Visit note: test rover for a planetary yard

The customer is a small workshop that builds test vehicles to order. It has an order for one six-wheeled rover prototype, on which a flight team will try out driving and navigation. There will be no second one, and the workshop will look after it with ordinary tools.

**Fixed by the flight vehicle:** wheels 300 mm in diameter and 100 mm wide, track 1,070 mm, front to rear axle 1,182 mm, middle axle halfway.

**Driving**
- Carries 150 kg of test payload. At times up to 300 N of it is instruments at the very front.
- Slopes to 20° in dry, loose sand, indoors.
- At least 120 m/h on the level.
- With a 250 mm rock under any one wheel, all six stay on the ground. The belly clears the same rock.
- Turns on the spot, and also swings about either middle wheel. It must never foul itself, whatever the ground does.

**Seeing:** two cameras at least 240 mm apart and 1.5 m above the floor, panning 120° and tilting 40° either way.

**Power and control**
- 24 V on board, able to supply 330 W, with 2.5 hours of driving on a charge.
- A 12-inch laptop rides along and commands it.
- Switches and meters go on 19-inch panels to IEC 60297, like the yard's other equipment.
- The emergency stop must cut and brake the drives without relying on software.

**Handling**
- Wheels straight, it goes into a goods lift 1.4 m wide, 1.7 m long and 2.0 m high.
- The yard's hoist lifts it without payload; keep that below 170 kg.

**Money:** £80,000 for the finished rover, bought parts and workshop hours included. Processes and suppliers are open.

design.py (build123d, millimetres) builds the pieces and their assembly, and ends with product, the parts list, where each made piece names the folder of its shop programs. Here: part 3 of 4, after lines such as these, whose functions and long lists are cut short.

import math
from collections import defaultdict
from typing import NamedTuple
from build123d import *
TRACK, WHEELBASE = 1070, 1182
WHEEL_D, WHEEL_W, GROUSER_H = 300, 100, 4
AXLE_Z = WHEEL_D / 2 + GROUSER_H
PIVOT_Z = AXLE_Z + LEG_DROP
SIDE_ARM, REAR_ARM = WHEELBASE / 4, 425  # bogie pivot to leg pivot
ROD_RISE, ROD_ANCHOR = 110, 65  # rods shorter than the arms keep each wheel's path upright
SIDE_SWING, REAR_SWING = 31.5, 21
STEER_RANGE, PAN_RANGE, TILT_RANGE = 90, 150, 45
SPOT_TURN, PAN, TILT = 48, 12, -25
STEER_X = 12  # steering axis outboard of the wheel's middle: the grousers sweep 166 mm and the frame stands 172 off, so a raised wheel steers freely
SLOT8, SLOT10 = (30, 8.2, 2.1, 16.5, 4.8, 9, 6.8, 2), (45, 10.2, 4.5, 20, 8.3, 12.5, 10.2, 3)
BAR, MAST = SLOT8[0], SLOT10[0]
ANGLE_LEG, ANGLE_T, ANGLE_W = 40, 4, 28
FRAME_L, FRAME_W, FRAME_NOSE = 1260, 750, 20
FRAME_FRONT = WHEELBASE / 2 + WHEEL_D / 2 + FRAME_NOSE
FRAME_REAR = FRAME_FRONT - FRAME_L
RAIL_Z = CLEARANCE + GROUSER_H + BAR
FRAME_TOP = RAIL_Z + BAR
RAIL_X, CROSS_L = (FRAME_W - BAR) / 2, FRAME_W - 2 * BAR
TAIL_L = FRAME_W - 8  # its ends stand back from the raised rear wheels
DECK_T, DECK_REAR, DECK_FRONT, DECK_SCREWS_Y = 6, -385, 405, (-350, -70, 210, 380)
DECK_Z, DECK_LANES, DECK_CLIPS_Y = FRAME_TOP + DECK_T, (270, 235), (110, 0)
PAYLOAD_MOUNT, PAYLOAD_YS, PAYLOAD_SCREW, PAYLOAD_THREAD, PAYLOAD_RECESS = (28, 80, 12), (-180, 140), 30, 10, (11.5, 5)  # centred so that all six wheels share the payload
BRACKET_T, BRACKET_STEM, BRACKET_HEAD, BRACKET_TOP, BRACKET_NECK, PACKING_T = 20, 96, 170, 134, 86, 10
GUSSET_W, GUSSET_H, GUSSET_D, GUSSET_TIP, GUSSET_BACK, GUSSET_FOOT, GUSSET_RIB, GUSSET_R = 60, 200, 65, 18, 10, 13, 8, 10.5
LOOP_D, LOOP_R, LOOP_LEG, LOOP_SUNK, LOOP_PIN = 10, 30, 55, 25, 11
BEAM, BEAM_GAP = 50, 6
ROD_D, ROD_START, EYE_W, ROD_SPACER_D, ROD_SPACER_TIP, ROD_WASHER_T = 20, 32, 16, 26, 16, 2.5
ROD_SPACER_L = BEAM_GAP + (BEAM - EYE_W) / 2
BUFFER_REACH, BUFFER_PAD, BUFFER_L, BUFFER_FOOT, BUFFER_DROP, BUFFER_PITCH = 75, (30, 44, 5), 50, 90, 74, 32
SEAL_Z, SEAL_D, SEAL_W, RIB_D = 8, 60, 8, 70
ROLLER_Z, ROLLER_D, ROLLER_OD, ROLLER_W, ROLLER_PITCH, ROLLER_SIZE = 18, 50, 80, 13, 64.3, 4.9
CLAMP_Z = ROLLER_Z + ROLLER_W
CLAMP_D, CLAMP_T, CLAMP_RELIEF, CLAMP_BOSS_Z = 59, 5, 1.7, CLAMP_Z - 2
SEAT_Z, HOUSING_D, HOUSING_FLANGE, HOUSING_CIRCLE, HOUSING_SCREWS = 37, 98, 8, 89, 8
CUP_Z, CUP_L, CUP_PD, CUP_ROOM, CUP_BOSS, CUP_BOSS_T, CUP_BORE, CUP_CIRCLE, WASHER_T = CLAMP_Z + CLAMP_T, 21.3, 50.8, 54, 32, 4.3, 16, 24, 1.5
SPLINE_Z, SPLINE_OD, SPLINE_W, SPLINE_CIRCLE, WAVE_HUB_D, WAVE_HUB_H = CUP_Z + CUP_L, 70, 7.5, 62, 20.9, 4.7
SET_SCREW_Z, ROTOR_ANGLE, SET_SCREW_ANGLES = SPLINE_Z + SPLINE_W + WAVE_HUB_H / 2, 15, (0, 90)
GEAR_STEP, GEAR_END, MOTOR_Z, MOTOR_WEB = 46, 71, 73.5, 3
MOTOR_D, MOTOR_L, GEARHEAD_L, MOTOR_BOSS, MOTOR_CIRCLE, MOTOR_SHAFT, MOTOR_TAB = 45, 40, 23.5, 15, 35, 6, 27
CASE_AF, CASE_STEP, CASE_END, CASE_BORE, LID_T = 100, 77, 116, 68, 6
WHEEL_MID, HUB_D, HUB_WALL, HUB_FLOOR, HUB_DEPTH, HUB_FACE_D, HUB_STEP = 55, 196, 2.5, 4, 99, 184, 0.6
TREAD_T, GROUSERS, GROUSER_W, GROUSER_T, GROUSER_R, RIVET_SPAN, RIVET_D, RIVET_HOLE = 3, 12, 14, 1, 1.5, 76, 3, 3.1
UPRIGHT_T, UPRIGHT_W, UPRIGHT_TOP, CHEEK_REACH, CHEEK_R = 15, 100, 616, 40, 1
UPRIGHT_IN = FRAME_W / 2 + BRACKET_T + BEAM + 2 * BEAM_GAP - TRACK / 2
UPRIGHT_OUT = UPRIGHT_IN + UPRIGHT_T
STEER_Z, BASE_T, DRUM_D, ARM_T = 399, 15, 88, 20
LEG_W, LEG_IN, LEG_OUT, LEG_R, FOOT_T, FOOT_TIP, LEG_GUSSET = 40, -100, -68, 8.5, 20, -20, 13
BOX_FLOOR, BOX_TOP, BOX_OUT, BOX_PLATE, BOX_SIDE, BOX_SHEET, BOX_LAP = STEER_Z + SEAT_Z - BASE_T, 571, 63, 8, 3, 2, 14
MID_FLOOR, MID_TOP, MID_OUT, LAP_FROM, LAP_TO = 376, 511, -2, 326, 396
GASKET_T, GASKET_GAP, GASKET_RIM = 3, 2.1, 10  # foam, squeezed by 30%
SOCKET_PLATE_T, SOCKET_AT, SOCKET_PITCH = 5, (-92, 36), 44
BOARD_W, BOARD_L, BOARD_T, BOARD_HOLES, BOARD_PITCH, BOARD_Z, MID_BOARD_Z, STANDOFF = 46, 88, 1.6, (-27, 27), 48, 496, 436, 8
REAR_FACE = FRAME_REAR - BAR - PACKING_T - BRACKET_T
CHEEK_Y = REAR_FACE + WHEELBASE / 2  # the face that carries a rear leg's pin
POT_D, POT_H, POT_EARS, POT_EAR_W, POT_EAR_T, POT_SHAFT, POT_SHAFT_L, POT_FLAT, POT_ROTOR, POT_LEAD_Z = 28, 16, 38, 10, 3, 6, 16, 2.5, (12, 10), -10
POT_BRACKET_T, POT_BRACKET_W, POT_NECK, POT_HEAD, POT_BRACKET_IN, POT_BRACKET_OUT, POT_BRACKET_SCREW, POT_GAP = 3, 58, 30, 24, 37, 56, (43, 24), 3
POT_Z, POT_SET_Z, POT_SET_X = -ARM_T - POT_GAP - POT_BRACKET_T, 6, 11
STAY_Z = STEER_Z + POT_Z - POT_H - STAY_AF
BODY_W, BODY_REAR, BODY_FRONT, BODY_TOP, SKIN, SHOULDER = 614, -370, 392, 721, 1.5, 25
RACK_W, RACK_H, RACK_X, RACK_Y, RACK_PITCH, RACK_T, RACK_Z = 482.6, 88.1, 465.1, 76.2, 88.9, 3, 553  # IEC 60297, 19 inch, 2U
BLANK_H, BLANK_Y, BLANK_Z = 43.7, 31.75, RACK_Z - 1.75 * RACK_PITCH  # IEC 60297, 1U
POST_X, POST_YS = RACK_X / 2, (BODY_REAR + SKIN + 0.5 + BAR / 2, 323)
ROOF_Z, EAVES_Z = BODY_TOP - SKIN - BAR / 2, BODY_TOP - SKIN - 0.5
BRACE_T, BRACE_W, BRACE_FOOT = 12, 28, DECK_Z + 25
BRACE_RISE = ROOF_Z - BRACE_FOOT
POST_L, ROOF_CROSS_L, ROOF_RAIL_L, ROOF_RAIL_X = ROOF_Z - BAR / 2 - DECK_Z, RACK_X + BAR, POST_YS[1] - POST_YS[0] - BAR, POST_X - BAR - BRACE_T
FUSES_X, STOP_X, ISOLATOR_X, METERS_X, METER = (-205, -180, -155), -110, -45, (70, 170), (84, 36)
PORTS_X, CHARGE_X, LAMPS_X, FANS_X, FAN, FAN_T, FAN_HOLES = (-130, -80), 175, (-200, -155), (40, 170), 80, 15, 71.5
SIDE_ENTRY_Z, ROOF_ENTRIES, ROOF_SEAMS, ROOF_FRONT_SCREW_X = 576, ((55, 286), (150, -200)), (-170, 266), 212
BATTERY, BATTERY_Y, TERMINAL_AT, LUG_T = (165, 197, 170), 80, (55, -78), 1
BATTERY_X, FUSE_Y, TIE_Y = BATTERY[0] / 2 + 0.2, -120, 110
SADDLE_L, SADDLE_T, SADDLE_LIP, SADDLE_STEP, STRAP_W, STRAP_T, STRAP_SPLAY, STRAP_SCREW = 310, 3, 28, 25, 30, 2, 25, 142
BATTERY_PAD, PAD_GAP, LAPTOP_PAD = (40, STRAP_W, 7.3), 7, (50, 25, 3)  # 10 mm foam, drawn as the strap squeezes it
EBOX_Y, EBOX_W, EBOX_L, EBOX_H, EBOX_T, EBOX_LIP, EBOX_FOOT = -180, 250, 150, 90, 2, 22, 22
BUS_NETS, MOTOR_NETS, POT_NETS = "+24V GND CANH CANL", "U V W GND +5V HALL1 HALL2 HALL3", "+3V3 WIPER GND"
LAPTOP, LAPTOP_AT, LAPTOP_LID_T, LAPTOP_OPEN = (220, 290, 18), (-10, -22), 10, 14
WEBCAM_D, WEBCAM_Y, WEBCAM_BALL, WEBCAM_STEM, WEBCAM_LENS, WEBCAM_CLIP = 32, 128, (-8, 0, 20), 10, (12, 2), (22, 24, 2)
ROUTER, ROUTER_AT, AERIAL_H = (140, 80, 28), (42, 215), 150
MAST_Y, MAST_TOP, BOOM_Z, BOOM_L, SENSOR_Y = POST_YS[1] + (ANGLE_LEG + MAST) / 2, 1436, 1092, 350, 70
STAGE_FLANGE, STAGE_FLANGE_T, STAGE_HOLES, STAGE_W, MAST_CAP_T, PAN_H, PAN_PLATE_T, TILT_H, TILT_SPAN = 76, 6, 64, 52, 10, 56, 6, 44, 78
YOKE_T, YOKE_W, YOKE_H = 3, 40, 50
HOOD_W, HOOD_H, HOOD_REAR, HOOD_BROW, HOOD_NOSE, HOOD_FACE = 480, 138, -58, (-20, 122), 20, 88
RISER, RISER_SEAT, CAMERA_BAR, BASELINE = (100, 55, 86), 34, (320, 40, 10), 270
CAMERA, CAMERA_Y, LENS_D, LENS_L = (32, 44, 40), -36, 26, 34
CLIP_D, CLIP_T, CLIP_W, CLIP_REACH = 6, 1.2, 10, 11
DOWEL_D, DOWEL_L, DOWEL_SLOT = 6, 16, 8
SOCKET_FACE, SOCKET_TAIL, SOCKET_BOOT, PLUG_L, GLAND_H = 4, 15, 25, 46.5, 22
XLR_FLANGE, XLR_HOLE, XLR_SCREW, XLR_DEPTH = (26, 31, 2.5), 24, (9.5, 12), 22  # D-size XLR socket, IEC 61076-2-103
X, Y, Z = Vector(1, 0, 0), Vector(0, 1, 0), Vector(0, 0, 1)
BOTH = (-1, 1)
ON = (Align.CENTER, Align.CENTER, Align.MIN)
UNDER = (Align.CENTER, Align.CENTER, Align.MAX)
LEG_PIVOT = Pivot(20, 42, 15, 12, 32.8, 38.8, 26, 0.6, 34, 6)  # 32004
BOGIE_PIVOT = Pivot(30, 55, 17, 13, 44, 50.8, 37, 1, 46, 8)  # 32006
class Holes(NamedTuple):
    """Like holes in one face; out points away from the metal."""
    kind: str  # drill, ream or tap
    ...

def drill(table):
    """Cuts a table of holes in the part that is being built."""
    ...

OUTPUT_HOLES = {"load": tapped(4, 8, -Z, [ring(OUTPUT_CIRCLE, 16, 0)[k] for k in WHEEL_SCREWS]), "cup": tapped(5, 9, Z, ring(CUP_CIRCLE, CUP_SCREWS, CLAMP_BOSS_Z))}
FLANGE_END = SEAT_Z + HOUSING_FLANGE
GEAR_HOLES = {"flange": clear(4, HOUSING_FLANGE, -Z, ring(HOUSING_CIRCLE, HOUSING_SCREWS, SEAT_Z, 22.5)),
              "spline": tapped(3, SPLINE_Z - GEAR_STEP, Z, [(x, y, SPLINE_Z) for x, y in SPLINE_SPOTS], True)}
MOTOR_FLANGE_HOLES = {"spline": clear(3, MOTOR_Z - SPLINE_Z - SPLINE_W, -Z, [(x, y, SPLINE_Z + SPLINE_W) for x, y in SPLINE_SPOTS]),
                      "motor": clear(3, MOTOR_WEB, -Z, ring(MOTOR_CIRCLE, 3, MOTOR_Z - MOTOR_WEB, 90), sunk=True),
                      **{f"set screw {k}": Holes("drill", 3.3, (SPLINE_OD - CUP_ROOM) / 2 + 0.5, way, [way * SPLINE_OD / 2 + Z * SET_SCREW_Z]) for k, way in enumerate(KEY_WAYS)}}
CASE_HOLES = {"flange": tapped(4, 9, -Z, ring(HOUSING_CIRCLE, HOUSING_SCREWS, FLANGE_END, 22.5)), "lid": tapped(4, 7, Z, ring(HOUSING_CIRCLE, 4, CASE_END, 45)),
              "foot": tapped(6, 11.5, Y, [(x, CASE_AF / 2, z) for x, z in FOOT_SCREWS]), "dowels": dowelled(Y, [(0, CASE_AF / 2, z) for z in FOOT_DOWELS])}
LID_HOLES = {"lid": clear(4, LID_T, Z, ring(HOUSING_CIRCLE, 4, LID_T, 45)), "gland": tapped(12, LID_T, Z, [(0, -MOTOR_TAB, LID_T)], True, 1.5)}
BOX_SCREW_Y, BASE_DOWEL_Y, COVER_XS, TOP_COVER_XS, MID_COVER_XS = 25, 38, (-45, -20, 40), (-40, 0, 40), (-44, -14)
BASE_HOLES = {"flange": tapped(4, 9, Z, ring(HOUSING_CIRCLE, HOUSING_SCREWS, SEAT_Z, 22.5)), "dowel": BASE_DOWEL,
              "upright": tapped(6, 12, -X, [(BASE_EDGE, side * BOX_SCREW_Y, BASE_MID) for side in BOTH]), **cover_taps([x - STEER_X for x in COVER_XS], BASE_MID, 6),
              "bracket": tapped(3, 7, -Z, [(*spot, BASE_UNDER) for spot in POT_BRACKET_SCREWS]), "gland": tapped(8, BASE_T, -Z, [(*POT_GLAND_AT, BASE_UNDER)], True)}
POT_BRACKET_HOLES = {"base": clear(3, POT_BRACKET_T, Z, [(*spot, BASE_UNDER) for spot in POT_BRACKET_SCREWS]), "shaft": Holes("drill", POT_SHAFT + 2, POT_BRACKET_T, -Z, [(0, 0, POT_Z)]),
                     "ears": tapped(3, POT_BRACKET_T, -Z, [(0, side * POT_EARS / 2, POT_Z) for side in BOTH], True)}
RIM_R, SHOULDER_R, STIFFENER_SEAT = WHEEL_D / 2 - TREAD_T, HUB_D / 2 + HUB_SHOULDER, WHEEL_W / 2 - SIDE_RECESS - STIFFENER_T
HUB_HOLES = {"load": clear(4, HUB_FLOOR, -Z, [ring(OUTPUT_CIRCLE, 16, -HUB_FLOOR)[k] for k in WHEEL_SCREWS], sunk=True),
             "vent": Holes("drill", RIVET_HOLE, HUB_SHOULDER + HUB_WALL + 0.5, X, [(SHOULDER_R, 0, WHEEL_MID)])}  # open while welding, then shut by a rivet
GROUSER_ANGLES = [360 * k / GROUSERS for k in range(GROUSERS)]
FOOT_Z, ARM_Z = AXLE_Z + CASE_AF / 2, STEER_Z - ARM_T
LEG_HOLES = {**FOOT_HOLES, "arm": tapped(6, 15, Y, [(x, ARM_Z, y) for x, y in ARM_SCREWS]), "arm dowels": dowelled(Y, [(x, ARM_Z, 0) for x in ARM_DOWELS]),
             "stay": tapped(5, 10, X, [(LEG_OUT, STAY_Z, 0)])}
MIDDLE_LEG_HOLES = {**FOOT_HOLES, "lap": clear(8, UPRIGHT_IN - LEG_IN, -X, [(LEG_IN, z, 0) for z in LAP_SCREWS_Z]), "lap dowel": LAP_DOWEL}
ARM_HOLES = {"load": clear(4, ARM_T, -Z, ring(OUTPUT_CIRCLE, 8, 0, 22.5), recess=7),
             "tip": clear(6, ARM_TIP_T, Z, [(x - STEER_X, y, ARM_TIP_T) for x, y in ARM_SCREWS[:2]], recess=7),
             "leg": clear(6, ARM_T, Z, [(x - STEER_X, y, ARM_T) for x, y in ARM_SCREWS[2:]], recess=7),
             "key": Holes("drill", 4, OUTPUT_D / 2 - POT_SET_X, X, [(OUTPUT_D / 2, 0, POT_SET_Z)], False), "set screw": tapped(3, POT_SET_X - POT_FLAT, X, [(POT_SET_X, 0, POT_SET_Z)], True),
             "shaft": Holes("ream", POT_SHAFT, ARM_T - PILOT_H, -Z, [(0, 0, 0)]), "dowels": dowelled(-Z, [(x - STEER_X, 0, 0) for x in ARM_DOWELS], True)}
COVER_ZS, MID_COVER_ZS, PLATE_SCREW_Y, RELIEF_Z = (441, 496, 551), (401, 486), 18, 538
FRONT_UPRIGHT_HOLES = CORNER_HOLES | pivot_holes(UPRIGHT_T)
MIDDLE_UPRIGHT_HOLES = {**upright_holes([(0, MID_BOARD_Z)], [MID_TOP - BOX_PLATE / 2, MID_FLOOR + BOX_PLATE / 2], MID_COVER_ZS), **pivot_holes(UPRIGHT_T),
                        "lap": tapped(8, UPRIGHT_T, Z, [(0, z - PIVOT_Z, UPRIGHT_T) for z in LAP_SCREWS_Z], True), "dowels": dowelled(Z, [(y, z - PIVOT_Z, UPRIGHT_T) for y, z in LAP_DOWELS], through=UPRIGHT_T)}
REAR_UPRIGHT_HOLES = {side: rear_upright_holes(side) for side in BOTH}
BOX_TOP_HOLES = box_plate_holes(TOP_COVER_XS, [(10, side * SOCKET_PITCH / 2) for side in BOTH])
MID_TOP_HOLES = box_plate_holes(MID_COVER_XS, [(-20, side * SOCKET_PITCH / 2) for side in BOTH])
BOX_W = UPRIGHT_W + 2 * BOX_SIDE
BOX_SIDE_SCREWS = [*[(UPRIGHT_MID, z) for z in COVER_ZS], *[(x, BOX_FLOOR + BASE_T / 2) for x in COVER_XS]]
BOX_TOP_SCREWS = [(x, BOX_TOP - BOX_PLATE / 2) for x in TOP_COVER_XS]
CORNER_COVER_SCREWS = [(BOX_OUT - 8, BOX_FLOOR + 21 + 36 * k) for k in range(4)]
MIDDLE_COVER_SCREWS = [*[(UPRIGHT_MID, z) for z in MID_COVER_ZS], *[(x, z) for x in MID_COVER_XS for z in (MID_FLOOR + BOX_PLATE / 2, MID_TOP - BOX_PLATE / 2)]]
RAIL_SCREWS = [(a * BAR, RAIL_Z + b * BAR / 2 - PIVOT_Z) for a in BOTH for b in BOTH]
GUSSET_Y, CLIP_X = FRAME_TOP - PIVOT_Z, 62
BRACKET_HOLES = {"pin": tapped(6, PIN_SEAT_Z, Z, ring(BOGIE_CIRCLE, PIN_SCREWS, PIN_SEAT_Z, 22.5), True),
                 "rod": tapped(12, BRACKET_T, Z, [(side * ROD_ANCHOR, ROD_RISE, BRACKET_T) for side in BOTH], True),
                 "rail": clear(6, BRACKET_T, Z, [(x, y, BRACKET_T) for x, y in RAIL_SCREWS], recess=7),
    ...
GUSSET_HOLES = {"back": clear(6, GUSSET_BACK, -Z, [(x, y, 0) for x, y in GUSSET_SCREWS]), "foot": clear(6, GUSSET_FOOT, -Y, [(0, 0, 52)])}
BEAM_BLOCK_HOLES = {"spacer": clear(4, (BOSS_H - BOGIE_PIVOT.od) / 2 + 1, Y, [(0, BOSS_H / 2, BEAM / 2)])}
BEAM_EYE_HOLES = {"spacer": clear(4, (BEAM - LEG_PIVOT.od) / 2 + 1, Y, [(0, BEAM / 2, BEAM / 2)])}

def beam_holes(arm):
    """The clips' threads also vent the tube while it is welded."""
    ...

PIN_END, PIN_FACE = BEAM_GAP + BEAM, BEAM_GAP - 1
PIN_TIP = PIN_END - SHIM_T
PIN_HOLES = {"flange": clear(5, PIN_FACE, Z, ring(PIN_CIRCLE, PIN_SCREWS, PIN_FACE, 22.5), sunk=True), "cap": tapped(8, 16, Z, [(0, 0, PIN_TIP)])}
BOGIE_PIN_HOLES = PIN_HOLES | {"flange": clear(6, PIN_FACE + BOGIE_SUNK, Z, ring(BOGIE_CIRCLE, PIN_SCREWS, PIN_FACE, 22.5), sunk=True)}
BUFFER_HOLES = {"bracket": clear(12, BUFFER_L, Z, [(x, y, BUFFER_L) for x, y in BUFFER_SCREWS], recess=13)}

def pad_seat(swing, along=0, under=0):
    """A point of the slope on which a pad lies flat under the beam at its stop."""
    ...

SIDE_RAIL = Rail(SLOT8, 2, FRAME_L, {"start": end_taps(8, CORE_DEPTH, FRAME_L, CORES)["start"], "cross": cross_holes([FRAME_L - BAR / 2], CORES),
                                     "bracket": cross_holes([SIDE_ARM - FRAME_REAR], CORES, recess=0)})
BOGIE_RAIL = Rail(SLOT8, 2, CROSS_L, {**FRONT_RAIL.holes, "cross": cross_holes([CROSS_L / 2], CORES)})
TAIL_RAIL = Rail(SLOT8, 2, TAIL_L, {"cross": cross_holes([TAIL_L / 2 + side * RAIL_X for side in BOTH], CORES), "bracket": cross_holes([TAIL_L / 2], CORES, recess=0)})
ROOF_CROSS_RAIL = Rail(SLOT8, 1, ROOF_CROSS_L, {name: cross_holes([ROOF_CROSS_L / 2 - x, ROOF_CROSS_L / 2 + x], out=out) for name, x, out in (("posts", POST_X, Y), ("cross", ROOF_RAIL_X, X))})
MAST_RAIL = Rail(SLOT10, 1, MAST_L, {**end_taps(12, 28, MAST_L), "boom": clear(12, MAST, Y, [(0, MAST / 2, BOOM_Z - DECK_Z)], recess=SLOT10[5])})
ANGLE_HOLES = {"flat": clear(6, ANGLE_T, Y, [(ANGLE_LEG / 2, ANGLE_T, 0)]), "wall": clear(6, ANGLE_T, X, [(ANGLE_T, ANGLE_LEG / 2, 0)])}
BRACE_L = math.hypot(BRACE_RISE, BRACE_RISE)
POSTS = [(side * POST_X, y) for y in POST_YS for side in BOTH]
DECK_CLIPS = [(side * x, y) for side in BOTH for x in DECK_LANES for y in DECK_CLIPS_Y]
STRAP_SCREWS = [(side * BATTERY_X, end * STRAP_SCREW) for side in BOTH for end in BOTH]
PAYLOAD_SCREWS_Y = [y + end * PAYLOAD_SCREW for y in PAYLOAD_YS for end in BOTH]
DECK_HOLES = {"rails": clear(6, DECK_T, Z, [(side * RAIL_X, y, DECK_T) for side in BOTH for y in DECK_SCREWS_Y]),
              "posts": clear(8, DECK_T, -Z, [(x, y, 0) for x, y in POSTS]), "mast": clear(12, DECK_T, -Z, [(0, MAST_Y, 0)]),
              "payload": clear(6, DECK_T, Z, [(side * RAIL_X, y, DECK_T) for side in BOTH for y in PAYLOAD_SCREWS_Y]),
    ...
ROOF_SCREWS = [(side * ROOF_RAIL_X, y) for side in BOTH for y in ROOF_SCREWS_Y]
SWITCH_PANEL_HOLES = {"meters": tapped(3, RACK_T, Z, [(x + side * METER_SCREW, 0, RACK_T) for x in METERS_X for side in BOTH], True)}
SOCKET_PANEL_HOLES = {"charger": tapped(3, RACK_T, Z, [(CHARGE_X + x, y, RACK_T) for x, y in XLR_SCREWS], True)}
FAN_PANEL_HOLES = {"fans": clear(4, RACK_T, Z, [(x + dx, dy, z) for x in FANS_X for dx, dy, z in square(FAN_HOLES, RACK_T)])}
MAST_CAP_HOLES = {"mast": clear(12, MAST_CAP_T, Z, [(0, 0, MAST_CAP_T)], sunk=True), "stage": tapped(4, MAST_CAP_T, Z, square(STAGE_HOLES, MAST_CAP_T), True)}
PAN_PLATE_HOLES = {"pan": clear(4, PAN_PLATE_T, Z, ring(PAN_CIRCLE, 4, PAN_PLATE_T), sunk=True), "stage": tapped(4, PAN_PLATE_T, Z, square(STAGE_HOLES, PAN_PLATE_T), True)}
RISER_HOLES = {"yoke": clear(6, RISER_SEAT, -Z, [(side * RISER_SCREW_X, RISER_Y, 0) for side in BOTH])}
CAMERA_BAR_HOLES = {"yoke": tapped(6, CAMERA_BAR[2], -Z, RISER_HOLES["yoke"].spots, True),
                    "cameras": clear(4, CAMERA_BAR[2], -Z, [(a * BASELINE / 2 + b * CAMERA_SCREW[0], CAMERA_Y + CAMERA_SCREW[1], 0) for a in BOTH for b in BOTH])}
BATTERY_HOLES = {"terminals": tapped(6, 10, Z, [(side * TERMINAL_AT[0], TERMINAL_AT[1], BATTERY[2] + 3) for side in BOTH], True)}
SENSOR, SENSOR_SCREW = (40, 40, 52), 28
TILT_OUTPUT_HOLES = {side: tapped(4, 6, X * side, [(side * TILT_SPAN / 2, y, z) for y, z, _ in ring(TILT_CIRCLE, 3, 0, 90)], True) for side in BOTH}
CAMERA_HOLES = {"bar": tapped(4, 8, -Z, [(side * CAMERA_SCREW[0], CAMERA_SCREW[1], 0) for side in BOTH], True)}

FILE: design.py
def make_camera():
    with BuildPart() as camera:
        Box(*CAMERA, align=ON)
        fillet(camera.edges().filter_by(Axis.Y), 3)
        with Locations(Plane((0, CAMERA[1] / 2, CAMERA[2] / 2), z_dir=Y)):
            Cylinder(LENS_D / 2, LENS_L, align=ON)
            with Locations((0, 0, LENS_L)):
                Cylinder(LENS_D / 2 - 3, 3, align=UNDER, mode=Mode.SUBTRACT)
        with Locations((0, -CAMERA[1] / 2, CAMERA[2] / 2)):  # micro USB
            Box(7.5, 12, 2.5, mode=Mode.SUBTRACT)
        drill(CAMERA_HOLES)
    return camera.part


# ---------------------------------------------------------------- Putting it together

PLACES, BODIES, AT = defaultdict(list), defaultdict(list, frame=[]), {}
GROUPS, JOINS, JOINTS, STOPS, LOOPS, COUPLES, DRIVES, HARNESSES = ([] for _ in range(8))
LOCKED = ("Button screw", "Sunk screw", "Set screw", "Cap screw M8x25", "Cap screw M12x30", "Cap screw M12x55")  # short grips, and screws in pivots


class Bench:
    """A sub-assembly: it notes each copy's place and body, and the step that fits it."""

    def __init__(self, name, frame, body, steps=None):
        self.name, self.frame, self.body, self.steps = name, frame, body, [] if steps is None else steps

    def at(self, place=Pos(), body=None):
        return Bench(self.name, self.frame * place, body or self.body, self.steps)

    def point(self, *p):
        return [round(v, 3) for v in (self.frame * Pos(Vector(*p))).position]

    def way(self, v):
        return [round(c, 6) for c in (self.frame * Pos(v)).position - self.frame.position]

    def copy(self, piece, place=Pos(), body=None):
        piece += ", nylon patch" * piece.startswith(LOCKED)
        PLACES[piece].append(self.frame * place)
        name = f"{piece}-{len(PLACES[piece])}"
        BODIES[body or self.body].append(name)
        AT[name] = self.at(place)
        return name

    def step(self, names, come, travel):
        self.steps.append({"put": names, "from": self.way(come), "travel": travel} if self.steps else {"put": names})
        return names

    def put(self, piece, place=Pos(), come=Z, travel=120, body=None):
        return self.step([self.copy(piece, place, body)], come, travel)[0]

    def several(self, piece, places, come=Z, travel=60):
        return self.step([self.copy(piece, place) for place in places], come, travel)

    def screws(self, piece, holes, lift=0, room=8):
        """One screw in each hole, its head lift above the mouth, or in the counterbore."""
        return self.several(piece, holes.places(-holes.recess[1] if holes.recess else lift), holes.out, int(piece.rpartition("x")[2]) + room)

    def dowels(self, copy, holes, clocking="Diamond pin"):
        """A round dowel locates the mate; a diamond pin, or a second dowel in a slot, clocks it."""
        first, second = (Vector(p) - holes.out * DOWEL_L / 2 for p in holes.spots)
        pins = [self.copy(piece, facing(spot, second - first, holes.out)) for piece, spot in (("Dowel", first), (clocking, second))]
        JOINS.extend([pin, copy, "press"] for pin in self.step(pins, holes.out, DOWEL_L))

    def mount(self, other, come=Z, travel=120):
        GROUPS.append({"group": other.name, "steps": other.steps})
        self.step(["@" + other.name], come, travel)

    def nuts(self, spots, out, along, travel, slot=SLOT8):
        """Hammer nuts under spots on a profile's face, slid in from its end."""
        places = [Plane(Vector(p) - out * slot[2], along, out).location for p in spots]
        return self.several("Hammer nut" if slot == SLOT8 else "Mast nut", places, along, travel)

    def clip(self, screw, toward, out):
        """A P-clip under a screw at that spot, its loop lying toward one side."""
        name = self.put("Cable clip", facing(Vector(screw) + toward * CLIP_REACH, -toward, out), out, 20)
        self.put("Button screw M4x10", facing(Vector(screw) + out * 2 * CLIP_T, toward, out), out, 18)
        return name

    def hinge(self, name, on, moves, axis=Z, **more):
        JOINTS.append({"name": name, "type": "hinge", "on": on, "moves": moves, "at": self.point(0, 0, 0), "axis": self.way(axis), **more})


def facing(origin, x_dir, z_dir):
    return Plane(origin, x_dir, z_dir).location


def heads(out, spots):
    return Holes("drill", 0, 0, out, spots)


def drive(name, frame, fixed, housing, steering, angle=0):
    """Gear motor, strain wave set, bearing and seal in their housing. The output is the body called name."""
    rotor = name + " rotor"
    motor = Bench(name + " motor", frame, fixed)
    spindle = motor.at(Rot(0, 0, ROTOR_ANGLE), rotor)
    case, shaft = motor.step([motor.copy("Gear motor", Pos(0, 0, MOTOR_Z)), spindle.copy("Gear motor shaft", Pos(0, 0, MOTOR_Z))], Z, 0)
    motor.put("Motor flange", come=-Z)
    motor.screws("Sunk screw M3x8", MOTOR_FLANGE_HOLES["motor"])
    wave = spindle.put("Wave generator", Pos(0, 0, SPLINE_Z), -Z)
    for turned, flat in zip(SET_SCREW_ANGLES, (0.5, 0)):
        spindle.at(Rot(0, 0, turned)).put("Set screw", facing((MOTOR_SHAFT / 2 - flat + 6, 0, SET_SCREW_Z), Y, X), X, 40)

    unit = Bench(name + " drive", frame, fixed)
    output = unit.at(Rot(0, 0, angle), name)
    shell = unit.put(housing)
    if steering:
        unit.gland = unit.put("Small gland", BASE_HOLES["gland"].places()[0], -Z, 20)
    JOINS.append([unit.put("Shaft seal", Pos(0, 0, SEAL_Z), -Z), shell, "press"])
    unit.step([unit.copy("Output bearing outer ring", Pos(0, 0, ROLLER_Z)), output.copy("Output bearing inner ring", Pos(0, 0, ROLLER_Z))], Z, 40)
    output.put("Output flange", come=-Z)
    output.put("Inner shim", Pos(0, 0, CLAMP_Z))
    output.put("Bearing clamp")
    unit.put("Outer shim", Pos(0, 0, CLAMP_Z))
    unit.put("Gear housing")
    if steering:
        unit.screws("Cap screw M4x16", BASE_HOLES["flange"], HOUSING_FLANGE)
    cup = output.put("Flexspline", Pos(0, 0, CUP_Z))
    output.put("Cup washer", Pos(0, 0, CUP_Z + CUP_BOSS_T))
    output.screws("Cap screw M5x20", OUTPUT_HOLES["cup"], CUP_Z - CLAMP_BOSS_Z + CUP_BOSS_T + WASHER_T)
    unit.put("Circular spline", Pos(0, 0, SPLINE_Z))
    unit.mount(motor)
    unit.screws("Cap screw M3x25", GEAR_HOLES["spline"], MOTOR_Z - SPLINE_Z)
    unit.at(Pos(0, 0, MOTOR_Z)).hinge(rotor, fixed, rotor)
    COUPLES.append({"follows": rotor, "drive": name, "ratio": -100, "between": [wave, cup], "unit": True})
    DRIVES.append({"joint": name, "by": [case, shaft], "rated": 40, "peak": 70, "speed": 15})  # 18:1 x 100:1, 4,500 rpm at the motor when lightly loaded
    unit.motor = case
    return unit


def wheel(name, frame):
    unit = Bench(name, frame, name)
    middle = unit.at(Pos(0, 0, WHEEL_MID))
    hub = unit.put("Hub")
    stiffeners = [middle.put("Wheel stiffener", facing((0, 0, side * STIFFENER_SEAT), X, Z * side), Z * side, 40) for side in BOTH]
    unit.tread, unit.grousers = middle.put("Tread"), []
    JOINS.extend([stiffener, other, "weld"] for stiffener in stiffeners for other in (hub, unit.tread))  # TIG fillets, all round
    JOINS.append([middle.put("Wheel rivet", facing((HUB_D / 2 - HUB_WALL, 0, 0), Y, -X), -X, 15), hub, "stake"])
    for angle in GROUSER_ANGLES:
        rim = middle.at(Rot(0, 0, angle) * facing((WHEEL_D / 2, 0, 0), Y, X))
        unit.grousers.append(rim.put("Grouser", travel=15))
        rivets = rim.several("Wheel rivet", [Pos(0, side * RIVET_SPAN / 2, GROUSER_T) for side in BOTH], Z, 15)
        JOINS.extend([rivet, sheet, "stake"] for rivet in rivets for sheet in (unit.tread, unit.grousers[-1]))
    return unit


def pivot_pin(bench):
    bench.put("Pivot pin", travel=20)
    bench.screws("Sunk screw M5x16", PIN_HOLES["flange"])


def box_cover(unit, box, reach, travel):
    lid = Bench(f"{unit.name} cover", unit.frame, unit.body)
    JOINS.append([lid.put(f"{box} cover", Rot(90, 0, 0)), lid.put(f"{box} gasket", facing((reach + GASKET_GAP - GASKET_T, 0, 0), Y, X), -X, travel), "glue"])
    unit.mount(lid, X, travel)


def angle_sensor(unit, head, arm):
    """The potentiometer on its bracket, clocked to the arm by a set screw on its flat. It is changed without opening the drive."""
    sensor = Bench(head.name + " sensor", head.frame, unit.body)
    sensor.put("Potentiometer bracket")
    case, _ = sensor.step([sensor.copy("Potentiometer", Pos(0, 0, POT_Z)), arm.copy("Potentiometer shaft", Pos(0, 0, POT_Z + ARM_T))], -Z, 20)
    sensor.screws("Button screw M3x6", POT_BRACKET_HOLES["ears"], POT_EAR_T)
    unit.mount(sensor, -Z, 20)
    unit.at(Pos(STEER_X, 0, STEER_Z)).screws("Button screw M3x8", BASE_HOLES["bracket"], POT_BRACKET_T, room=60)
    arm.put("Set screw", facing((POT_FLAT + 6, 0, POT_SET_Z), Y, X), X, 35)
    return case


def corner_box(unit, hand):
    """Two gusset plates and the cover; gives the wheel cable's clip."""
    top_x, top_z = BOX_TOP_SCREWS[-1]
    for face in BOTH:
        unit.put("Corner box side", Pos(0, (face * (UPRIGHT_W + BOX_SIDE) + BOX_SIDE) / 2) * Rot(90, 0, 0), Y * face, 20)
        unit.screws("Button screw M6x12", heads(Y * face, [(x, face * BOX_W / 2, z) for x, z in BOX_SIDE_SCREWS]))
        unit.screws("Button screw M4x8", heads(Y * face, [(x, face * BOX_W / 2, z) for x, z in BOX_TOP_SCREWS if face == hand or x != top_x]))
    box_cover(unit, "Corner box", BOX_OUT, 30)
    for face in BOTH:
        unit.screws("Button screw M3x6", heads(Y * face, [(x, face * (BOX_W / 2 + BOX_SHEET), z) for x, z in CORNER_COVER_SCREWS]))
    return [unit.clip((top_x, -hand * BOX_W / 2, top_z), -X, -Y * hand)]


def middle_box(unit, hand):
    """The cover; gives the wheel cable's clips."""
    box_cover(unit, "Middle box", MID_OUT, 150)
    clipped, skin = MIDDLE_COVER_SCREWS[:2], UPRIGHT_W / 2 + BOX_SHEET
    for face in BOTH:
        unit.screws("Button screw M4x8", heads(Y * face, [(x, face * skin, z) for x, z in MIDDLE_COVER_SCREWS if face == hand or (x, z) not in clipped]))
    return [unit.clip((x, -hand * skin, z), X, -Y * hand) for x, z in clipped]

def leg(side, row):
    """One leg with its drives, box and wheel. side: -1 left, 1 right; row: 1 front, 0 middle, -1 rear."""
    name = f"{('rear', 'middle', 'front')[row + 1]} {'right' if side > 0 else 'left'}"
    upright, steer, roll = name + " upright", name + " steering", name + " wheel"
    frame = Pos(side * TRACK / 2, row * WHEELBASE / 2) * Rot(0, 0, 90 - 90 * side)
    angle, hand = side * row * SPOT_TURN, side if row > 0 else -side  # hand: the leg's y that points away from its bogie's middle
    swivel = Pos(STEER_X, 0) * Rot(0, 0, angle) * Pos(-STEER_X, 0)
    turned, carrier = frame * swivel, steer if row else upright
    axle = facing((WHEEL_MID, 0, AXLE_Z), -Y, -X)

    hub = drive(roll, turned * axle, carrier, "Wheel bearing housing", False)
    hub.dowels(hub.put("Motor housing"), CASE_HOLES["dowels"])
    hub.screws("Cap screw M4x45", CASE_HOLES["flange"], FLANGE_END - SEAL_Z)
    lid = hub.at(Pos(0, 0, CASE_END))
    lid.put("Motor lid", travel=20)
    lid.screws("Button screw M4x12", LID_HOLES["lid"])
    gland = lid.put("Gland", LID_HOLES["gland"].places()[0], travel=20)
    lower = hub.at(axle.inverse())
    shin = lower.at(Rot(90, 0, 0))
    bar = shin.put("Steered leg" if row else "Middle leg", come=Y, travel=20)
    hub.screws("Cap screw M6x30", CASE_HOLES["foot"], FOOT_T)

    unit = Bench(name + " leg", frame, upright)
    plate = unit.at(facing((UPRIGHT_OUT, 0, PIVOT_Z), -Y, -X))
    piece, holes = {1: ("Front upright", FRONT_UPRIGHT_HOLES), 0: ("Middle upright", MIDDLE_UPRIGHT_HOLES),
                    -1: ("Right rear upright" if side > 0 else "Left rear upright", REAR_UPRIGHT_HOLES[side])}[row]
    post = plate.put(piece)
    plate.dowels(post, holes["dowels"], "Dowel")
    plate.several("Standoff", holes["boards"].places(), -Z, 10)
    spots = [(y * BOARD_PITCH / 2, BOARD_Z) for y in BOTH] if row else [(0, MID_BOARD_Z)]
    unit.boards = unit.several("Drive board", [facing((UPRIGHT_OUT + STANDOFF, y, z), Y, X) for y, z in spots], X, 20)
    plate.screws("Button screw M3x6", holes["boards"], STANDOFF + BOARD_T)
    if row:
        arm = lower.at(Pos(STEER_X, 0, ARM_Z))
        shin.dowels(bar, LEG_HOLES["arm dowels"])
        unit.arm = arm.put("Steering arm", travel=20)
        arm.screws("Cap screw M6x25", ARM_HOLES["leg"])
        arm.screws("Cap screw M6x20", ARM_HOLES["tip"])
        head = drive(steer, frame * Pos(STEER_X, 0, STEER_Z), upright, "Steering base", True, angle)
        unit.mount(head, X, 30)
        plate.screws("Button screw M6x25", holes["base"])
        head.at(Pos(0, 0, ROLLER_Z + ROLLER_W / 2)).hinge(steer, upright, steer, range=[-STEER_RANGE - angle, STEER_RANGE - angle])
        unit.steering = head
    if row < 0:
        pivot_pin(unit.at(facing((REAR_ARM - TRACK / 2, side * CHEEK_Y, PIVOT_Z), X, -Y * side)))
    else:
        pivot_pin(plate.at(Pos(0, 0, UPRIGHT_T)))
    top = unit.at(Pos(0, 0, (BOX_TOP if row else MID_TOP) - BOX_PLATE))
    top.put("Corner box top" if row else "Middle box top", come=X)
    if not row:
        unit.put("Middle box floor", Pos(0, 0, MID_FLOOR), X)
    plate.screws("Button screw M4x25", holes["plates"])
    seats = (BOX_TOP_HOLES if row else MID_TOP_HOLES)["sockets"].places()[::-hand]
    unit.wheel_socket, unit.box_socket = top.put("Wheel socket", seats[0], travel=30), top.put("Bus socket", seats[1], travel=30)
    unit.put("Socket plate", facing((0, 0, UPRIGHT_TOP + SOCKET_PLATE_T * (hand < 0)), X, Z * hand), travel=20)
    plate.screws("Button screw M4x12", holes["sockets"], SOCKET_PLATE_T)
    unit.bus_socket = unit.put("Upright socket", Pos(SOCKET_AT[0], hand * SOCKET_AT[1], UPRIGHT_TOP + SOCKET_PLATE_T), travel=40)
    unit.relief = unit.clip((UPRIGHT_IN, hand * BOX_SCREW_Y, RELIEF_Z), Y * hand, -X)
    if row:
        unit.mount(hub, -Z, 30)
        arm = unit.at(swivel * Pos(STEER_X, 0, ARM_Z), steer)
        arm.screws("Cap screw M4x20", ARM_HOLES["load"], room=40)
        unit.pot = angle_sensor(unit, head, arm)
        unit.stay = unit.at(swivel, steer).put("Cable stay", facing((LEG_OUT, 0, STAY_Z), Z, X), X, 10)
    else:
        unit.mount(hub, -X)
        unit.at(Rot(90, 0, 0)).screws("Button screw M8x35", MIDDLE_LEG_HOLES["lap"])
    unit.clips = (corner_box if row else middle_box)(unit, hand)
    unit.plugs = [unit.at(frame.inverse() * AT[socket].frame).put(piece, Pos(0, 0, SOCKET_FACE), travel=15)
                  for piece, socket in (("Wheel plug", unit.wheel_socket), ("Bus plug", unit.box_socket), ("Bus plug", unit.bus_socket))]
    tyre = wheel(roll, turned * axle)
    outside = unit.at(swivel * axle, roll)
    outside.mount(tyre, -Z)
    outside.screws("Sunk screw M4x10", HUB_HOLES["load"])
    outside.at(Pos(0, 0, WHEEL_MID)).hinge(roll, carrier, roll)
    vars(unit).update(title=name, side=side, row=row, hand=hand, angle=angle, swivel=swivel, hub=hub, gland=gland, bar=bar, tyre=tyre)
    return unit


def bogie_frame(side):
    """On the face of a bracket, at its pivot: z points away from the frame, y up. side: -1 left, 1 right, 0 rear."""
    return facing((side * (FRAME_W / 2 + BRACKET_T), SIDE_ARM, PIVOT_Z), Y * side, X * side) if side else facing((0, REAR_FACE, PIVOT_Z), X, -Y)


def bogie_bracket(rover, side):
    plate = rover.at(bogie_frame(side) * Pos(0, 0, -BRACKET_T))
    if not side:
        plate.put("Packing plate", Pos(0, RAIL_Z - PIVOT_Z, -PACKING_T), travel=20)
    bracket = plate.put("Bogie bracket", travel=20)
    plate.screws("Cap screw M8x60" if side else "Cap screw M8x70", BRACKET_HOLES["cores"])
    plate.screws("Cap screw M6x20" if side else "Cap screw M6x30", BRACKET_HOLES["rail"])
    return bracket


def bogie(rover, side, legs):
    """Gusset, buffers, beam, two legs and their rods; the legs stand at -x and +x."""
    name, frame, rear, bracket = f"{('left', 'rear', 'right')[side + 1]} bogie", bogie_frame(side), not side, rover.brackets[side]
    arm, swing = (REAR_ARM, REAR_SWING) if rear else (SIDE_ARM, SIDE_SWING)
    fixed = rover.at(frame)
    plate = fixed.at(Pos(0, 0, -BRACKET_T))
    gusset = plate.at(Pos(0, GUSSET_Y) * Rot(0, 180, 0))
    gusset.put("Bracket gusset", come=Y, travel=230)
    gusset.screws("Cap screw M6x20", heads(Y, GUSSET_HOLES["foot"].spots), GUSSET_FOOT)
    plate.screws("Cap screw M6x20", BRACKET_HOLES["gusset"], GUSSET_BACK)
    plate.put("Lifting loop", Pos(0, BRACKET_TOP - LOOP_SUNK, BRACKET_T / 2), Y, 40)
    JOINS.extend([pin, bracket, "press"] for pin in plate.several("Loop pin", BRACKET_HOLES["loop pins"].places(-BRACKET_T), Z, 30))
    stop = Bench(name + " buffer", frame, "frame")
    block, (pad_x, pad_y) = stop.put("Rear buffer" if rear else "Side buffer"), pad_seat(swing)
    slopes = [Y.rotate(Axis.Z, -end * swing) for end in BOTH]
    buffers = [stop.put("Buffer pad", facing((end * pad_x, pad_y, BUFFER_L - BUFFER_PAD[1] / 2), up.cross(Z), up), up, 10) for end, up in zip(BOTH, slopes)]
    JOINS.extend([pad, block, "glue"] for pad in buffers)
    fixed.mount(stop, Z, 20)
    fixed.screws("Cap screw M12x55", BUFFER_HOLES["bracket"])
    fixed.clips = [plate.clip(spot, -X * end, Y) for end, spot in zip(BOTH, BRACKET_HOLES["clips"].spots)]
    fixed.put("Bogie pin", travel=20)
    fixed.screws("Sunk screw M6x20", BOGIE_PIN_HOLES["flange"])

    rocker = Bench(name + " beam", frame * Pos(0, 0, BEAM_GAP), name)
    fixed.beam = rocker.put("Beam block")
    eyes = []
    for half in (rocker.at(Pos(0, 0, BEAM) * Rot(0, 180, 0)), rocker):
        tube = half.put("Rear beam" if rear else "Side beam", come=X, travel=20)
        eyes.append(half.put("Beam eye", Pos(arm, 0), X, 20))
        JOINS.extend([tube, solid, "weld"] for solid in (fixed.beam, eyes[-1]))  # TIG, all round
    for x, body, solid in ((-arm, legs[0].body, eyes[0]), (0, "frame", fixed.beam), (arm, legs[1].body, eyes[1])):
        seat, bearing = rocker.at(Pos(x, 0)), "Pivot bearing" if x else "Bogie bearing"
        seat.put("Bearing spacer" if x else "Bogie spacer", travel=60)
        seat.screws("Button screw M4x10" if x else "Button screw M4x12", (BEAM_EYE_HOLES if x else BEAM_BLOCK_HOLES)["spacer"])
        for z, come in ((0, -Z), (BEAM, Z)):  # back to back
            place = facing((0, 0, z), X, -come)
            outer, _ = seat.step([seat.copy(bearing + " outer ring", place), seat.copy(bearing + " inner ring", place, body)], come, 20)
            JOINS.append([outer, solid, "press"])
    fixed.beam_clips = {end * x: rocker.clip((end * x, y, z), Z, Y) for end in BOTH for x, y, z in beam_holes(arm)["clips"].spots}
    fixed.mount(rocker, Z, 70)
    mid_plane = Pos(0, 0, BEAM_GAP + BEAM / 2)
    fixed.at(mid_plane).hinge(name, "frame", name, range=[-swing, swing], holds_by="load")  # the ground moves it
    STOPS.extend({"joint": name, "at": -end * swing, "between": [fixed.beam, pad]} for end, pad in zip(BOTH, buffers))

    seats = [fixed]
    for end, unit in zip(BOTH, legs):
        fixed.mount(unit, -Z if rear else Z, 62)
        seats.append(fixed.at(Pos(end * arm, 0) * (Pos() if rear else Pos(0, 0, BEAM + 2 * BEAM_GAP) * Rot(0, 180, 0)), unit.body))
        fixed.at(Pos(end * arm, 0) * mid_plane).hinge(unit.title + " leg pivot", name, unit.body)
    for seat in seats:
        cap, pivot = ("Bogie cap", BOGIE_PIVOT) if seat is fixed else ("Pivot cap", LEG_PIVOT)
        seat.put("Pivot shim", Pos(0, 0, PIN_TIP), travel=15)
        seat.put(cap, Pos(0, 0, PIN_END), travel=15)
        seat.put("Sunk screw M8x20", Pos(0, 0, PIN_END + pivot.cap_t), travel=25)
    for end, unit, seat in zip(BOTH, legs, seats[1:]):
        body, span = unit.title + " rod", arm - ROD_ANCHOR
        link = Bench(body, frame * mid_plane * facing((end * ROD_ANCHOR, ROD_RISE, 0), Y, X * end), body)
        link.put("Long rod" if rear else "Short rod", Pos(0, 0, ROD_START))
        for place, holder in ((Rot(180, 0, 0), "frame"), (Pos(0, 0, span), unit.body)):
            eye = Bench(f"{body} end on {holder}", link.frame * place, body)
            eye.step([eye.copy("Rod end"), eye.copy("Rod end ball", body=holder)], Z, 0)
            eye.put("Locknut", Pos(0, 0, -ROD_START), -Z, 35)
            link.at(place).mount(eye, Z, 30)
        anchors = (fixed.at(Pos(end * ROD_ANCHOR, ROD_RISE)), seat.at(Pos(0, ROD_RISE)))
        for anchor in anchors:
            anchor.put("Rod spacer", travel=20)
        fixed.mount(link, (Y * 4 - X * end).normalized(), 90)
        for anchor in anchors:
            anchor.put("Rod washer", Pos(0, 0, ROD_SPACER_L + EYE_W), travel=10)
            anchor.put("Cap screw M12x55", Pos(0, 0, ROD_SPACER_L + EYE_W + ROD_WASHER_T), travel=58)
        anchors[0].at(mid_plane).hinge(body, "frame", body)  # both ends are ball joints that work in one plane
        LOOPS.append({"between": [body, unit.body], "at": link.point(0, 0, span), "axis": fixed.way(Z)})
    fixed.legs = legs
    return fixed


def angle_bracket(bench, screws=("Button screw M6x12", "Button screw M6x12")):
    bench.put("Angle bracket", come=(X + Y).normalized(), travel=15)
    for piece, holes in zip(screws, ANGLE_HOLES.values()):
        bench.several(piece, holes.places(), holes.out, 17)


def main_frame(rover):
    """Each rail takes its nuts before screws or other rails shut its slots."""
    upper, foot, reach = RAIL_Z + BAR / 2, GUSSET_HOLES["foot"].spots[0][2], (CROSS_L - ANGLE_LEG) / 2
    rover.put("Spine rail", facing((0, FRAME_REAR, RAIL_Z), -X, Y))
    rover.nuts([(0, REAR_FACE + BRACKET_T + foot, FRAME_TOP)], Z, -Y, 30)
    cross = rover.at(facing((-CROSS_L / 2, SIDE_ARM, RAIL_Z), Y, X))
    cross.put("Bogie rail", come=X, travel=20)
    cross.screws("Cap screw M8x40", BOGIE_RAIL.holes["cross"])
    rails = {side: rover.at(facing((side * RAIL_X, FRAME_REAR, RAIL_Z), X * side, Y)) for side in BOTH}
    for side, bench in rails.items():
        rover.nuts([(side * (FRAME_W / 2 - foot), SIDE_ARM, FRAME_TOP)], Z, X * side, 40)
        bench.put("Side rail", come=X, travel=20)
        rover.nuts([(side * RAIL_X, y, FRAME_TOP) for y in sorted([*DECK_SCREWS_Y, *PAYLOAD_SCREWS_Y])], Z, -Y, DECK_FRONT - FRAME_REAR)
        rover.nuts([(side * FRAME_W / 2, SIDE_ARM + x, PIVOT_Z + y) for x, y in RAIL_SCREWS], X * side, Y, FRAME_FRONT - SIDE_ARM + 2 * BAR)
        rover.nuts([(side * CROSS_L / 2, FRAME_FRONT - BAR - ANGLE_LEG / 2, upper)], -X * side, Y, BAR + ANGLE_LEG)
    front = Bench("front rail", rover.frame, "frame")
    front.put("Front rail", facing((-CROSS_L / 2, FRAME_FRONT - BAR / 2, RAIL_Z), Y, X))
    front.nuts([(side * reach, FRAME_FRONT - BAR, upper) for side in BOTH], -Y, X, CROSS_L)
    rover.mount(front, Y, 40)
    for side, bench in rails.items():
        bench.screws("Cap screw M8x40", SIDE_RAIL.holes["cross"])
        angle_bracket(rover.at(facing((side * CROSS_L / 2, FRAME_FRONT - BAR, upper), -X * side, Z * side)))
    tail = rover.at(facing((TAIL_L / 2, FRAME_REAR - BAR / 2, RAIL_Z), -Y, -X))
    tail.put("Tail rail", come=X, travel=20)
    rover.nuts([(x, FRAME_REAR - BAR, PIVOT_Z + y) for x, y in RAIL_SCREWS], -Y, X, FRAME_W / 2 + 2 * BAR)
    tail.screws("Cap screw M8x40", TAIL_RAIL.holes["cross"])
    rover.brackets = {side: bogie_bracket(rover, side) for side in (*BOTH, 0)}


def power(rover):
    """Deck, batteries and electronics box."""
    deck = rover.at(Pos(0, 0, FRAME_TOP))
    deck.put("Deck", travel=400)
    deck.screws("Button screw M6x12", DECK_HOLES["rails"])
    saddle = rover.at(Pos(0, BATTERY_Y, DECK_Z + SADDLE_T))
    saddle.put("Battery saddle", Pos(0, 0, -SADDLE_T))
    for side in BOTH:
        cell = saddle.at(Pos(side * BATTERY_X, 0))
        cell.put("Battery", travel=200)
        hoop = Bench(f"{'right' if side > 0 else 'left'} battery strap", cell.frame * Rot(0, 0, 90), "frame")
        strap = hoop.put("Battery strap")
        pads = [Pos(end * ((BATTERY[1] - BATTERY_PAD[0]) / 2 - 5), 0, BATTERY[2] + PAD_GAP - BATTERY_PAD[2]) for end in BOTH]
        JOINS.extend([pad, strap, "glue"] for pad in hoop.several("Battery pad", pads, -Z, BATTERY[2] + 10))
        cell.mount(hoop, travel=200)
        cell.screws("Button screw M6x10", BATTERY_HOLES["terminals"], LUG_T)
    saddle.screws("Button screw M6x12", heads(Z, [(x, y, STRAP_T) for x, y in STRAP_SCREWS]))
    rover.clips = {spot: rover.clip((*screw[:2], DECK_Z), -X * math.copysign(1, spot[0]), Z) for spot, screw in zip(DECK_CLIPS, DECK_HOLES["clips"].spots)}
    box = rover.at(Pos(0, EBOX_Y, DECK_Z))
    box.put("Electronics tray", Rot(0, 0, 90))
    deck.several("Standoff", DECK_HOLES["board"].places(EBOX_T), Z, 10)
    box.put("Power board", Pos(0, 0, EBOX_T + STANDOFF))
    deck.screws("Button screw M3x6", DECK_HOLES["board"], EBOX_T + STANDOFF + BOARD_T)


def rack(rover):
    blank = rover.at(facing((0, POST_YS[0] - BAR / 2, BLANK_Z), X, -Y))
    blank.put("Blank panel", travel=20)
    blank.screws("Button screw M6x10", heads(Z, [(a * RACK_X / 2, b * BLANK_Y / 2, RACK_T) for a in BOTH for b in BOTH]))
    for row, piece in ((-1, "Fan panel"), (0, "Socket panel"), (1, "Switch panel")):
        panel = Bench(piece.lower(), facing((0, POST_YS[0] - BAR / 2, RACK_Z + row * RACK_PITCH), X, -Y), "frame")
        panel.put(piece)
        fitted = {-1: [("Green lamp", 22, LAMPS_X)], 0: [("Bus socket", 16, PORTS_X)], 1: [("Fuse holder", 12, FUSES_X), ("Emergency stop button", 16, [STOP_X]), ("Isolator switch", 22, [ISOLATOR_X])]}
        for unit, thread, xs in fitted[row]:
            names = panel.several(unit, [Pos(x, 0, RACK_T) for x in xs])
            panel.several(f"Panel nut M{thread}", [Pos(x, 0, -3) for x in xs], -Z)
        if row == 0:
            rover.ports = names
            panel.put("Charge socket", Pos(CHARGE_X, 0, RACK_T), travel=40)
            panel.screws("Button screw M3x6", SOCKET_PANEL_HOLES["charger"], XLR_FLANGE[2])
        if row > 0:
            panel.several("Panel meter", [Pos(x, 0, RACK_T) for x in METERS_X])
            panel.screws("Button screw M3x6", SWITCH_PANEL_HOLES["meters"], 3)
        if row < 0:
            panel.several("Fan", [Pos(x, 0, RACK_T) for x in FANS_X])
            panel.screws("Cap screw M4x25", FAN_PANEL_HOLES["fans"], FAN_T)
            panel.several("Fan nut", [facing((x, y, 0), X, -Z) for x, y, _ in FAN_PANEL_HOLES["fans"].spots], -Z, 12)
        rover.mount(panel, -Y, 60)
        rover.at(panel.frame).screws("Button screw M6x10", heads(Z, [(a * RACK_X / 2, b * RACK_Y / 2, RACK_T) for a in BOTH for b in BOTH]))


def body(rover):
    rover.several("Body post", [Pos(x, y, DECK_Z) for x, y in POSTS])
    rover.at(Pos(0, 0, FRAME_TOP)).screws("Cap screw M8x25", DECK_HOLES["posts"])
    heights = [BLANK_Z + b * BLANK_Y / 2 for b in BOTH] + [RACK_Z + row * RACK_PITCH + b * RACK_Y / 2 for row in (-1, 0, 1) for b in BOTH]
    rover.nuts([(side * POST_X, POST_YS[0] - BAR / 2, z) for side in BOTH for z in heights], -Y, Z, POST_L)
    feet = [(side * (POST_X - BAR / 2), POST_YS[0], BRACE_FOOT) for side in BOTH]
    for side, foot in zip(BOTH, feet):
        rover.nuts([foot], -X * side, Z, POST_L)

    roof = Bench("roof frame", Pos(0, 0, ROOF_Z), "frame")
    ends = [roof.at(facing((-end * ROOF_CROSS_L / 2, y, 0), Y * end, X * end)) for end, y in zip(BOTH, POST_YS)]
    ends[0].put("Roof cross rail")
    left, right = roof.several("Roof rail", [facing((side * ROOF_RAIL_X, POST_YS[0] + BAR / 2, 0), X, Y) for side in BOTH], Y, 20)
    roof.nuts([(x, y, BAR / 2) for x, y in ROOF_SCREWS], Z, Y, ROOF_RAIL_L)
    for side in BOTH:
        roof.nuts([(side * (ROOF_RAIL_X + BAR / 2), POST_YS[0] + BRACE_RISE, 0)], X * side, Y, ROOF_RAIL_L)
    ends[1].put("Roof cross rail", come=X, travel=20)
    roof.nuts([(x, POST_YS[1], BAR / 2) for x in (-ROOF_FRONT_SCREW_X, 0, ROOF_FRONT_SCREW_X)], Z, X, ROOF_CROSS_L)
    for end in ends:
        end.screws("Cap screw M8x40", ROOF_CROSS_RAIL.holes["cross"])
    rover.mount(roof, Z, 20)
    for end in ends:
        rover.at(end.frame).screws("Cap screw M8x40", ROOF_CROSS_RAIL.holes["posts"])
    for side, foot in zip(BOTH, feet):
        brace = rover.at(facing(Vector(foot) + (Y + Z) * BRACE_RISE / 2, Y + Z, -X * side))
        brace.put("Body brace", come=(X + Y * side).normalized(), travel=60)
        brace.put("Button screw M6x20", Pos(-BRACE_L / 2, 0, BRACE_T), travel=25)
        brace.put("Button screw M6x20", facing((BRACE_L / 2, 0, 0), X, -Z), -Z, 25)
    under = rover.at(roof.frame)
    JOINS.append([under.put("Main fuse", facing((ROOF_RAIL_X - BAR / 2, FUSE_Y, 0), Y, -X), -X, 20), right, "glue"])  # on its adhesive pad, not drawn
    JOINS.append([under.put("Tie mount", facing((-ROOF_RAIL_X, TIE_Y, -BAR / 2), X, -Z), -Z, 20), left, "glue"])
    rack(rover)


def shell(rover):
    """Four gold walls, TIG-welded at their corners and lowered over the body frame."""
    walls = Bench("shell", rover.frame, "frame")
    ends = [walls.put("Front cover", facing((0, BODY_FRONT - SKIN, 0), -X, Y))]
    sides = [walls.put(piece, come=-Y, travel=20) for piece in ("Left cover", "Right cover")]
    ends.append(walls.put("Rear surround", facing((0, BODY_REAR + SKIN, 0), X, -Y), -Y, 20))
    JOINS.extend([end, side, "weld"] for end in ends for side in sides)
    for side, cover in zip(BOTH, sides):
        places = [facing((side * BODY_W / 2, SIDE_ARM + end * CLIP_X, SIDE_ENTRY_Z), Y, X * side) for end in BOTH]
        JOINS.extend([grommet, cover, "snap"] for grommet in walls.several("Grommet", places, X * side, 10))
    rover.mount(walls, Z, 370)
    rover.at(Pos(0, 0, FRAME_TOP)).screws("Button screw M4x8", DECK_HOLES["shell"], SKIN)
    rover.several("Payload mount", [Pos(side * RAIL_X, y, DECK_Z) for side in BOTH for y in PAYLOAD_YS])
    rover.at(Pos(0, 0, FRAME_TOP)).screws("Button screw M6x20", DECK_HOLES["payload"], PAYLOAD_MOUNT[2] - PAYLOAD_RECESS[1])


def roof(rover):
    rover.put("Electronics cover", Pos(0, EBOX_Y, DECK_Z))
    rover.at(Pos(0, 0, FRAME_TOP)).screws("Button screw M4x8", DECK_HOLES["cover"], EBOX_T)
    top = rover.at(Pos(0, 0, BODY_TOP))
    front, rear, cover = (top.put(piece, Pos(0, 0, -SKIN), travel=40) for piece in ("Roof front", "Roof rear", "Roof cover"))
    top.screws("Button screw M6x8", heads(Z, [(x, y, 0) for x, y in ROOF_SCREWS + [(side * ROOF_FRONT_SCREW_X, POST_YS[1]) for side in BOTH]]))
    JOINS.extend([grommet, sheet, "snap"] for grommet, sheet in zip(top.several("Grommet", [Pos(x, y) for x, y in ROOF_ENTRIES], Z, 10), (front, rear)))
    JOINS.append([top.put("Radio router", Pos(*ROUTER_AT)), cover, "glue"])  # double-sided tape, not drawn
    pads = top.at(Pos(*LAPTOP_AT)).several("Laptop pad", [Pos(0, end * (LAPTOP[1] / 2 - 40)) for end in BOTH], Z, 10)
    lid = Pos(-LAPTOP[0] / 2, 0, LAPTOP[2]) * Rot(0, -LAPTOP_OPEN, 0)
    desk = top.at(Pos(*LAPTOP_AT, LAPTOP_PAD[2]))
    laptop, screen = desk.step([desk.copy("Laptop base"), desk.copy("Laptop lid", lid)], Z, 20)
    JOINS.extend([pad, other, "glue"] for pad in pads for other in (cover, laptop))  # each pad is two self-adhesive halves that peel apart
    JOINS.append([desk.at(lid).put("Webcam", Pos(LAPTOP[0], WEBCAM_Y, LAPTOP_LID_T), X, 30), screen, "clamp"])


def mast(rover):
    pole = Bench("mast", Pos(0, MAST_Y), "frame")
    back, under = -MAST / 2, BOOM_Z - MAST / 2
    pole.put("Mast", Pos(0, 0, DECK_Z))
    pole.nuts([(0, back, z) for z in (BODY_TOP + ANGLE_LEG / 2, under - ANGLE_LEG / 2)], -Y, Z, MAST_TOP - BODY_TOP, SLOT10)
    pole.put("Mast boom", facing((0, back, BOOM_Z), X, -Y), -Y, 20)
    pole.at(Pos(0, 0, DECK_Z)).screws("Cap screw M12x50", MAST_RAIL.holes["boom"])
    pole.nuts([(0, back - ANGLE_LEG / 2, under)], -Z, -Y, BOOM_L, SLOT10)
    angle_bracket(pole.at(facing((0, back, under), -Y, X)), 2 * ["Button screw M6x16"])
    sensor = pole.at(Pos(0, SENSOR_Y - MAST_Y, BOOM_Z + MAST / 2))
    feet = [(0, end * SENSOR_SCREW, 0) for end in BOTH]
    sensor.nuts(feet, Z, -Y, 130, SLOT10)
    sensor.put("Inertial unit", travel=20)
    sensor.screws("Button screw M6x16", heads(Z, feet), ANGLE_T)
    cap = pole.at(Pos(0, 0, MAST_TOP))
    cap.put("Mast cap", travel=20)
    cap.screws("Sunk screw M12x30", MAST_CAP_HOLES["mast"])
    rover.mount(pole, Z, 20)
    rover.at(Pos(0, 0, FRAME_TOP)).screws("Cap screw M12x30", DECK_HOLES["mast"])
    angle_bracket(rover.at(facing((0, MAST_Y + back, BODY_TOP), -Y, -X)), ["Button screw M6x12", "Button screw M6x16"])

    stage = rover.at(cap.frame * Pos(0, 0, MAST_CAP_T))
    plate = stage.at(Rot(0, 0, PAN) * Pos(0, 0, PAN_H), "pan")
    pan = stage.step([stage.copy("Pan actuator"), stage.copy("Pan output", Rot(0, 0, PAN), "pan")], Z, 20)
    rover.at(cap.frame).screws("Button screw M4x12", MAST_CAP_HOLES["stage"], STAGE_FLANGE_T)
    plate.put("Pan plate", travel=20)
    plate.screws("Sunk screw M4x12", PAN_PLATE_HOLES["pan"])
    axis = plate.at(Pos(0, 0, PAN_PLATE_T + TILT_H) * Rot(TILT, 0, 0), "tilt")
    tilt = plate.step([plate.copy("Tilt actuator", Pos(0, 0, PAN_PLATE_T)), axis.copy("Tilt output")], Z, 20)
    plate.screws("Button screw M4x12", PAN_PLATE_HOLES["stage"], STAGE_FLANGE_T)

    head = Bench("head", axis.frame, "tilt")
    head.put("Tilt yoke")
    hood = Bench("hood", head.frame * Pos(0, 0, YOKE_H), "tilt")
    shell = hood.put("Camera hood", Rot(0, 0, 90))
    for side in BOTH:
        JOINS.append([hood.put("Hood end", facing((side * (HOOD_W - SKIN) / 2 - SKIN / 2, 0, 0), Y, X), X * side, 10), shell, "weld"])  # TIG corner seam
    head.mount(hood, Z, 20)
    inside = head.at(Pos(0, 0, YOKE_H + SKIN))
    riser = Bench("camera bar", inside.frame, "tilt")
    riser.put("Camera riser")
    bar = riser.at(Pos(0, 0, RISER_SEAT))
    bar.put("Camera bar")
    bar.several("Camera", [Pos(side * BASELINE / 2, CAMERA_Y, CAMERA_BAR[2]) for side in BOTH])
    bar.screws("Cap screw M4x16", CAMERA_BAR_HOLES["cameras"])
    head.mount(riser, -Y)
    inside.screws("Cap screw M6x50", RISER_HOLES["yoke"], SKIN + YOKE_T)
    axis.mount(head, Z, 60)
    for holes in TILT_OUTPUT_HOLES.values():
        axis.screws("Button screw M4x8", holes, YOKE_T)
    plate.hinge("pan", "frame", "pan", range=[-PAN_RANGE - PAN, PAN_RANGE - PAN])
    axis.hinge("tilt", "pan", "tilt", X, range=[-TILT_RANGE - TILT, TILT_RANGE - TILT])
    DRIVES.extend({"joint": name, "by": pair, "rated": 3, "peak": 4.5, "speed": 60} for name, pair in (("pan", pan), ("tilt", tilt)))


def build():
    rover = Bench("rover", Pos(), "frame")
    legs = {(side, row): leg(side, row) for side in BOTH for row in (1, 0, -1)}
    main_frame(rover)
    power(rover)
    body(rover)
    bogies = {side: bogie(rover, side, [legs[side, row] for row in (0, 1)[::side]]) for side in BOTH}
    bogies[0] = bogie(rover, 0, [legs[side, -1] for side in BOTH])
    shell(rover)
    rover.plugs = [rover.at(AT[socket].frame).put("Bus plug", Pos(0, 0, SOCKET_FACE), travel=15) for socket in rover.ports[:2]]
    rover.last = rover.plugs[-1]
    roof(rover)
    mast(rover)
    wire(rover, bogies)
    return rover, list(legs.values())

# ---------------------------------------------------------------- Wiring
# Battery rail: two 12 V 38 Ah blocks in series, 24 V, 11 A with every drive at its rated torque, through the 15 A main fuse to J1 of the power board, and on through the isolator (J17); all 2.5 mm2.
# Charger: 4 A through the XLR socket, J15 and a 5 A fuse to the batteries' side of the isolator, so they charge with the rover switched off.
# Drive rail: 24 V, 10 A, behind relays K1 and K2 in series, after K3 has precharged it; one 5 A panel fuse for each bogie, and 2 A on the board for pan and tilt (J9, J10), a lamp and a meter.
# Stop button: feeds all four coils and the precharge. The controller reads the button and both contacts, and keeps the relays off until the operator resets.
# Pressed, it also drops K4, with no firmware in between: 0.1 s later K4's resting contact puts 2.2 ohms across the drive rail. The 0.9 A of six overrunning motors,
# laden on 20 degrees, then hold the rail at 2 V, so every drive board goes dead and its relay shorts the windings.
# Auxiliary rail: 24 V, 0.6 A, 3 A fuse on the board: inertial unit (J11), router, fans, relay coils, a lamp and a meter.
# Each leg: a 3 A fuse on the power board, one screened cable with 24 V and CAN, 1.8 A, to its upright, and a jumper into its box; the screens go to the plugs' shells.
# Each motor: three phases, 0.9 A and 1.5 A peak, and three filtered Hall lines on J3 of its own drive board, whose bridge gives 2.5 A.
# The drives have no friction brakes: without power, a relay on each drive board shorts the windings, which brakes the wheel through its 1,800:1.
# Laden on 20 degrees the rover then creeps at about 1 mm/s, so it is chocked when parked on a slope.
# Pan, tilt and inertial unit: M8 plugs in the standard CAN order, 1 V+, 2 CAN_H, 3 0 V, 4 CAN_L; cores 2 and 3 change places at the board's plugs.
# Each steering potentiometer: 3.3 V on J4 of the steering board. Cameras, webcam and the CAN bridge: USB from the laptop, which has its own battery.

BUS = list(zip(BUS_NETS.split(), ("brown", "white", "blue", "black"), (1, 1, 0.03, 0.03)))
M8_CORES = {1: (1, "brown"), 2: (3, "blue"), 3: (2, "white"), 4: (4, "black")}  # the board's pin: the M8 plug's pin and its core
MOTOR = list(zip(MOTOR_NETS.split(), ("white", "brown", "green", "yellow", "grey", "pink", "blue", "red"), (1, 1, 1, 0.02, 0.02, 0.01, 0.01, 0.01)))
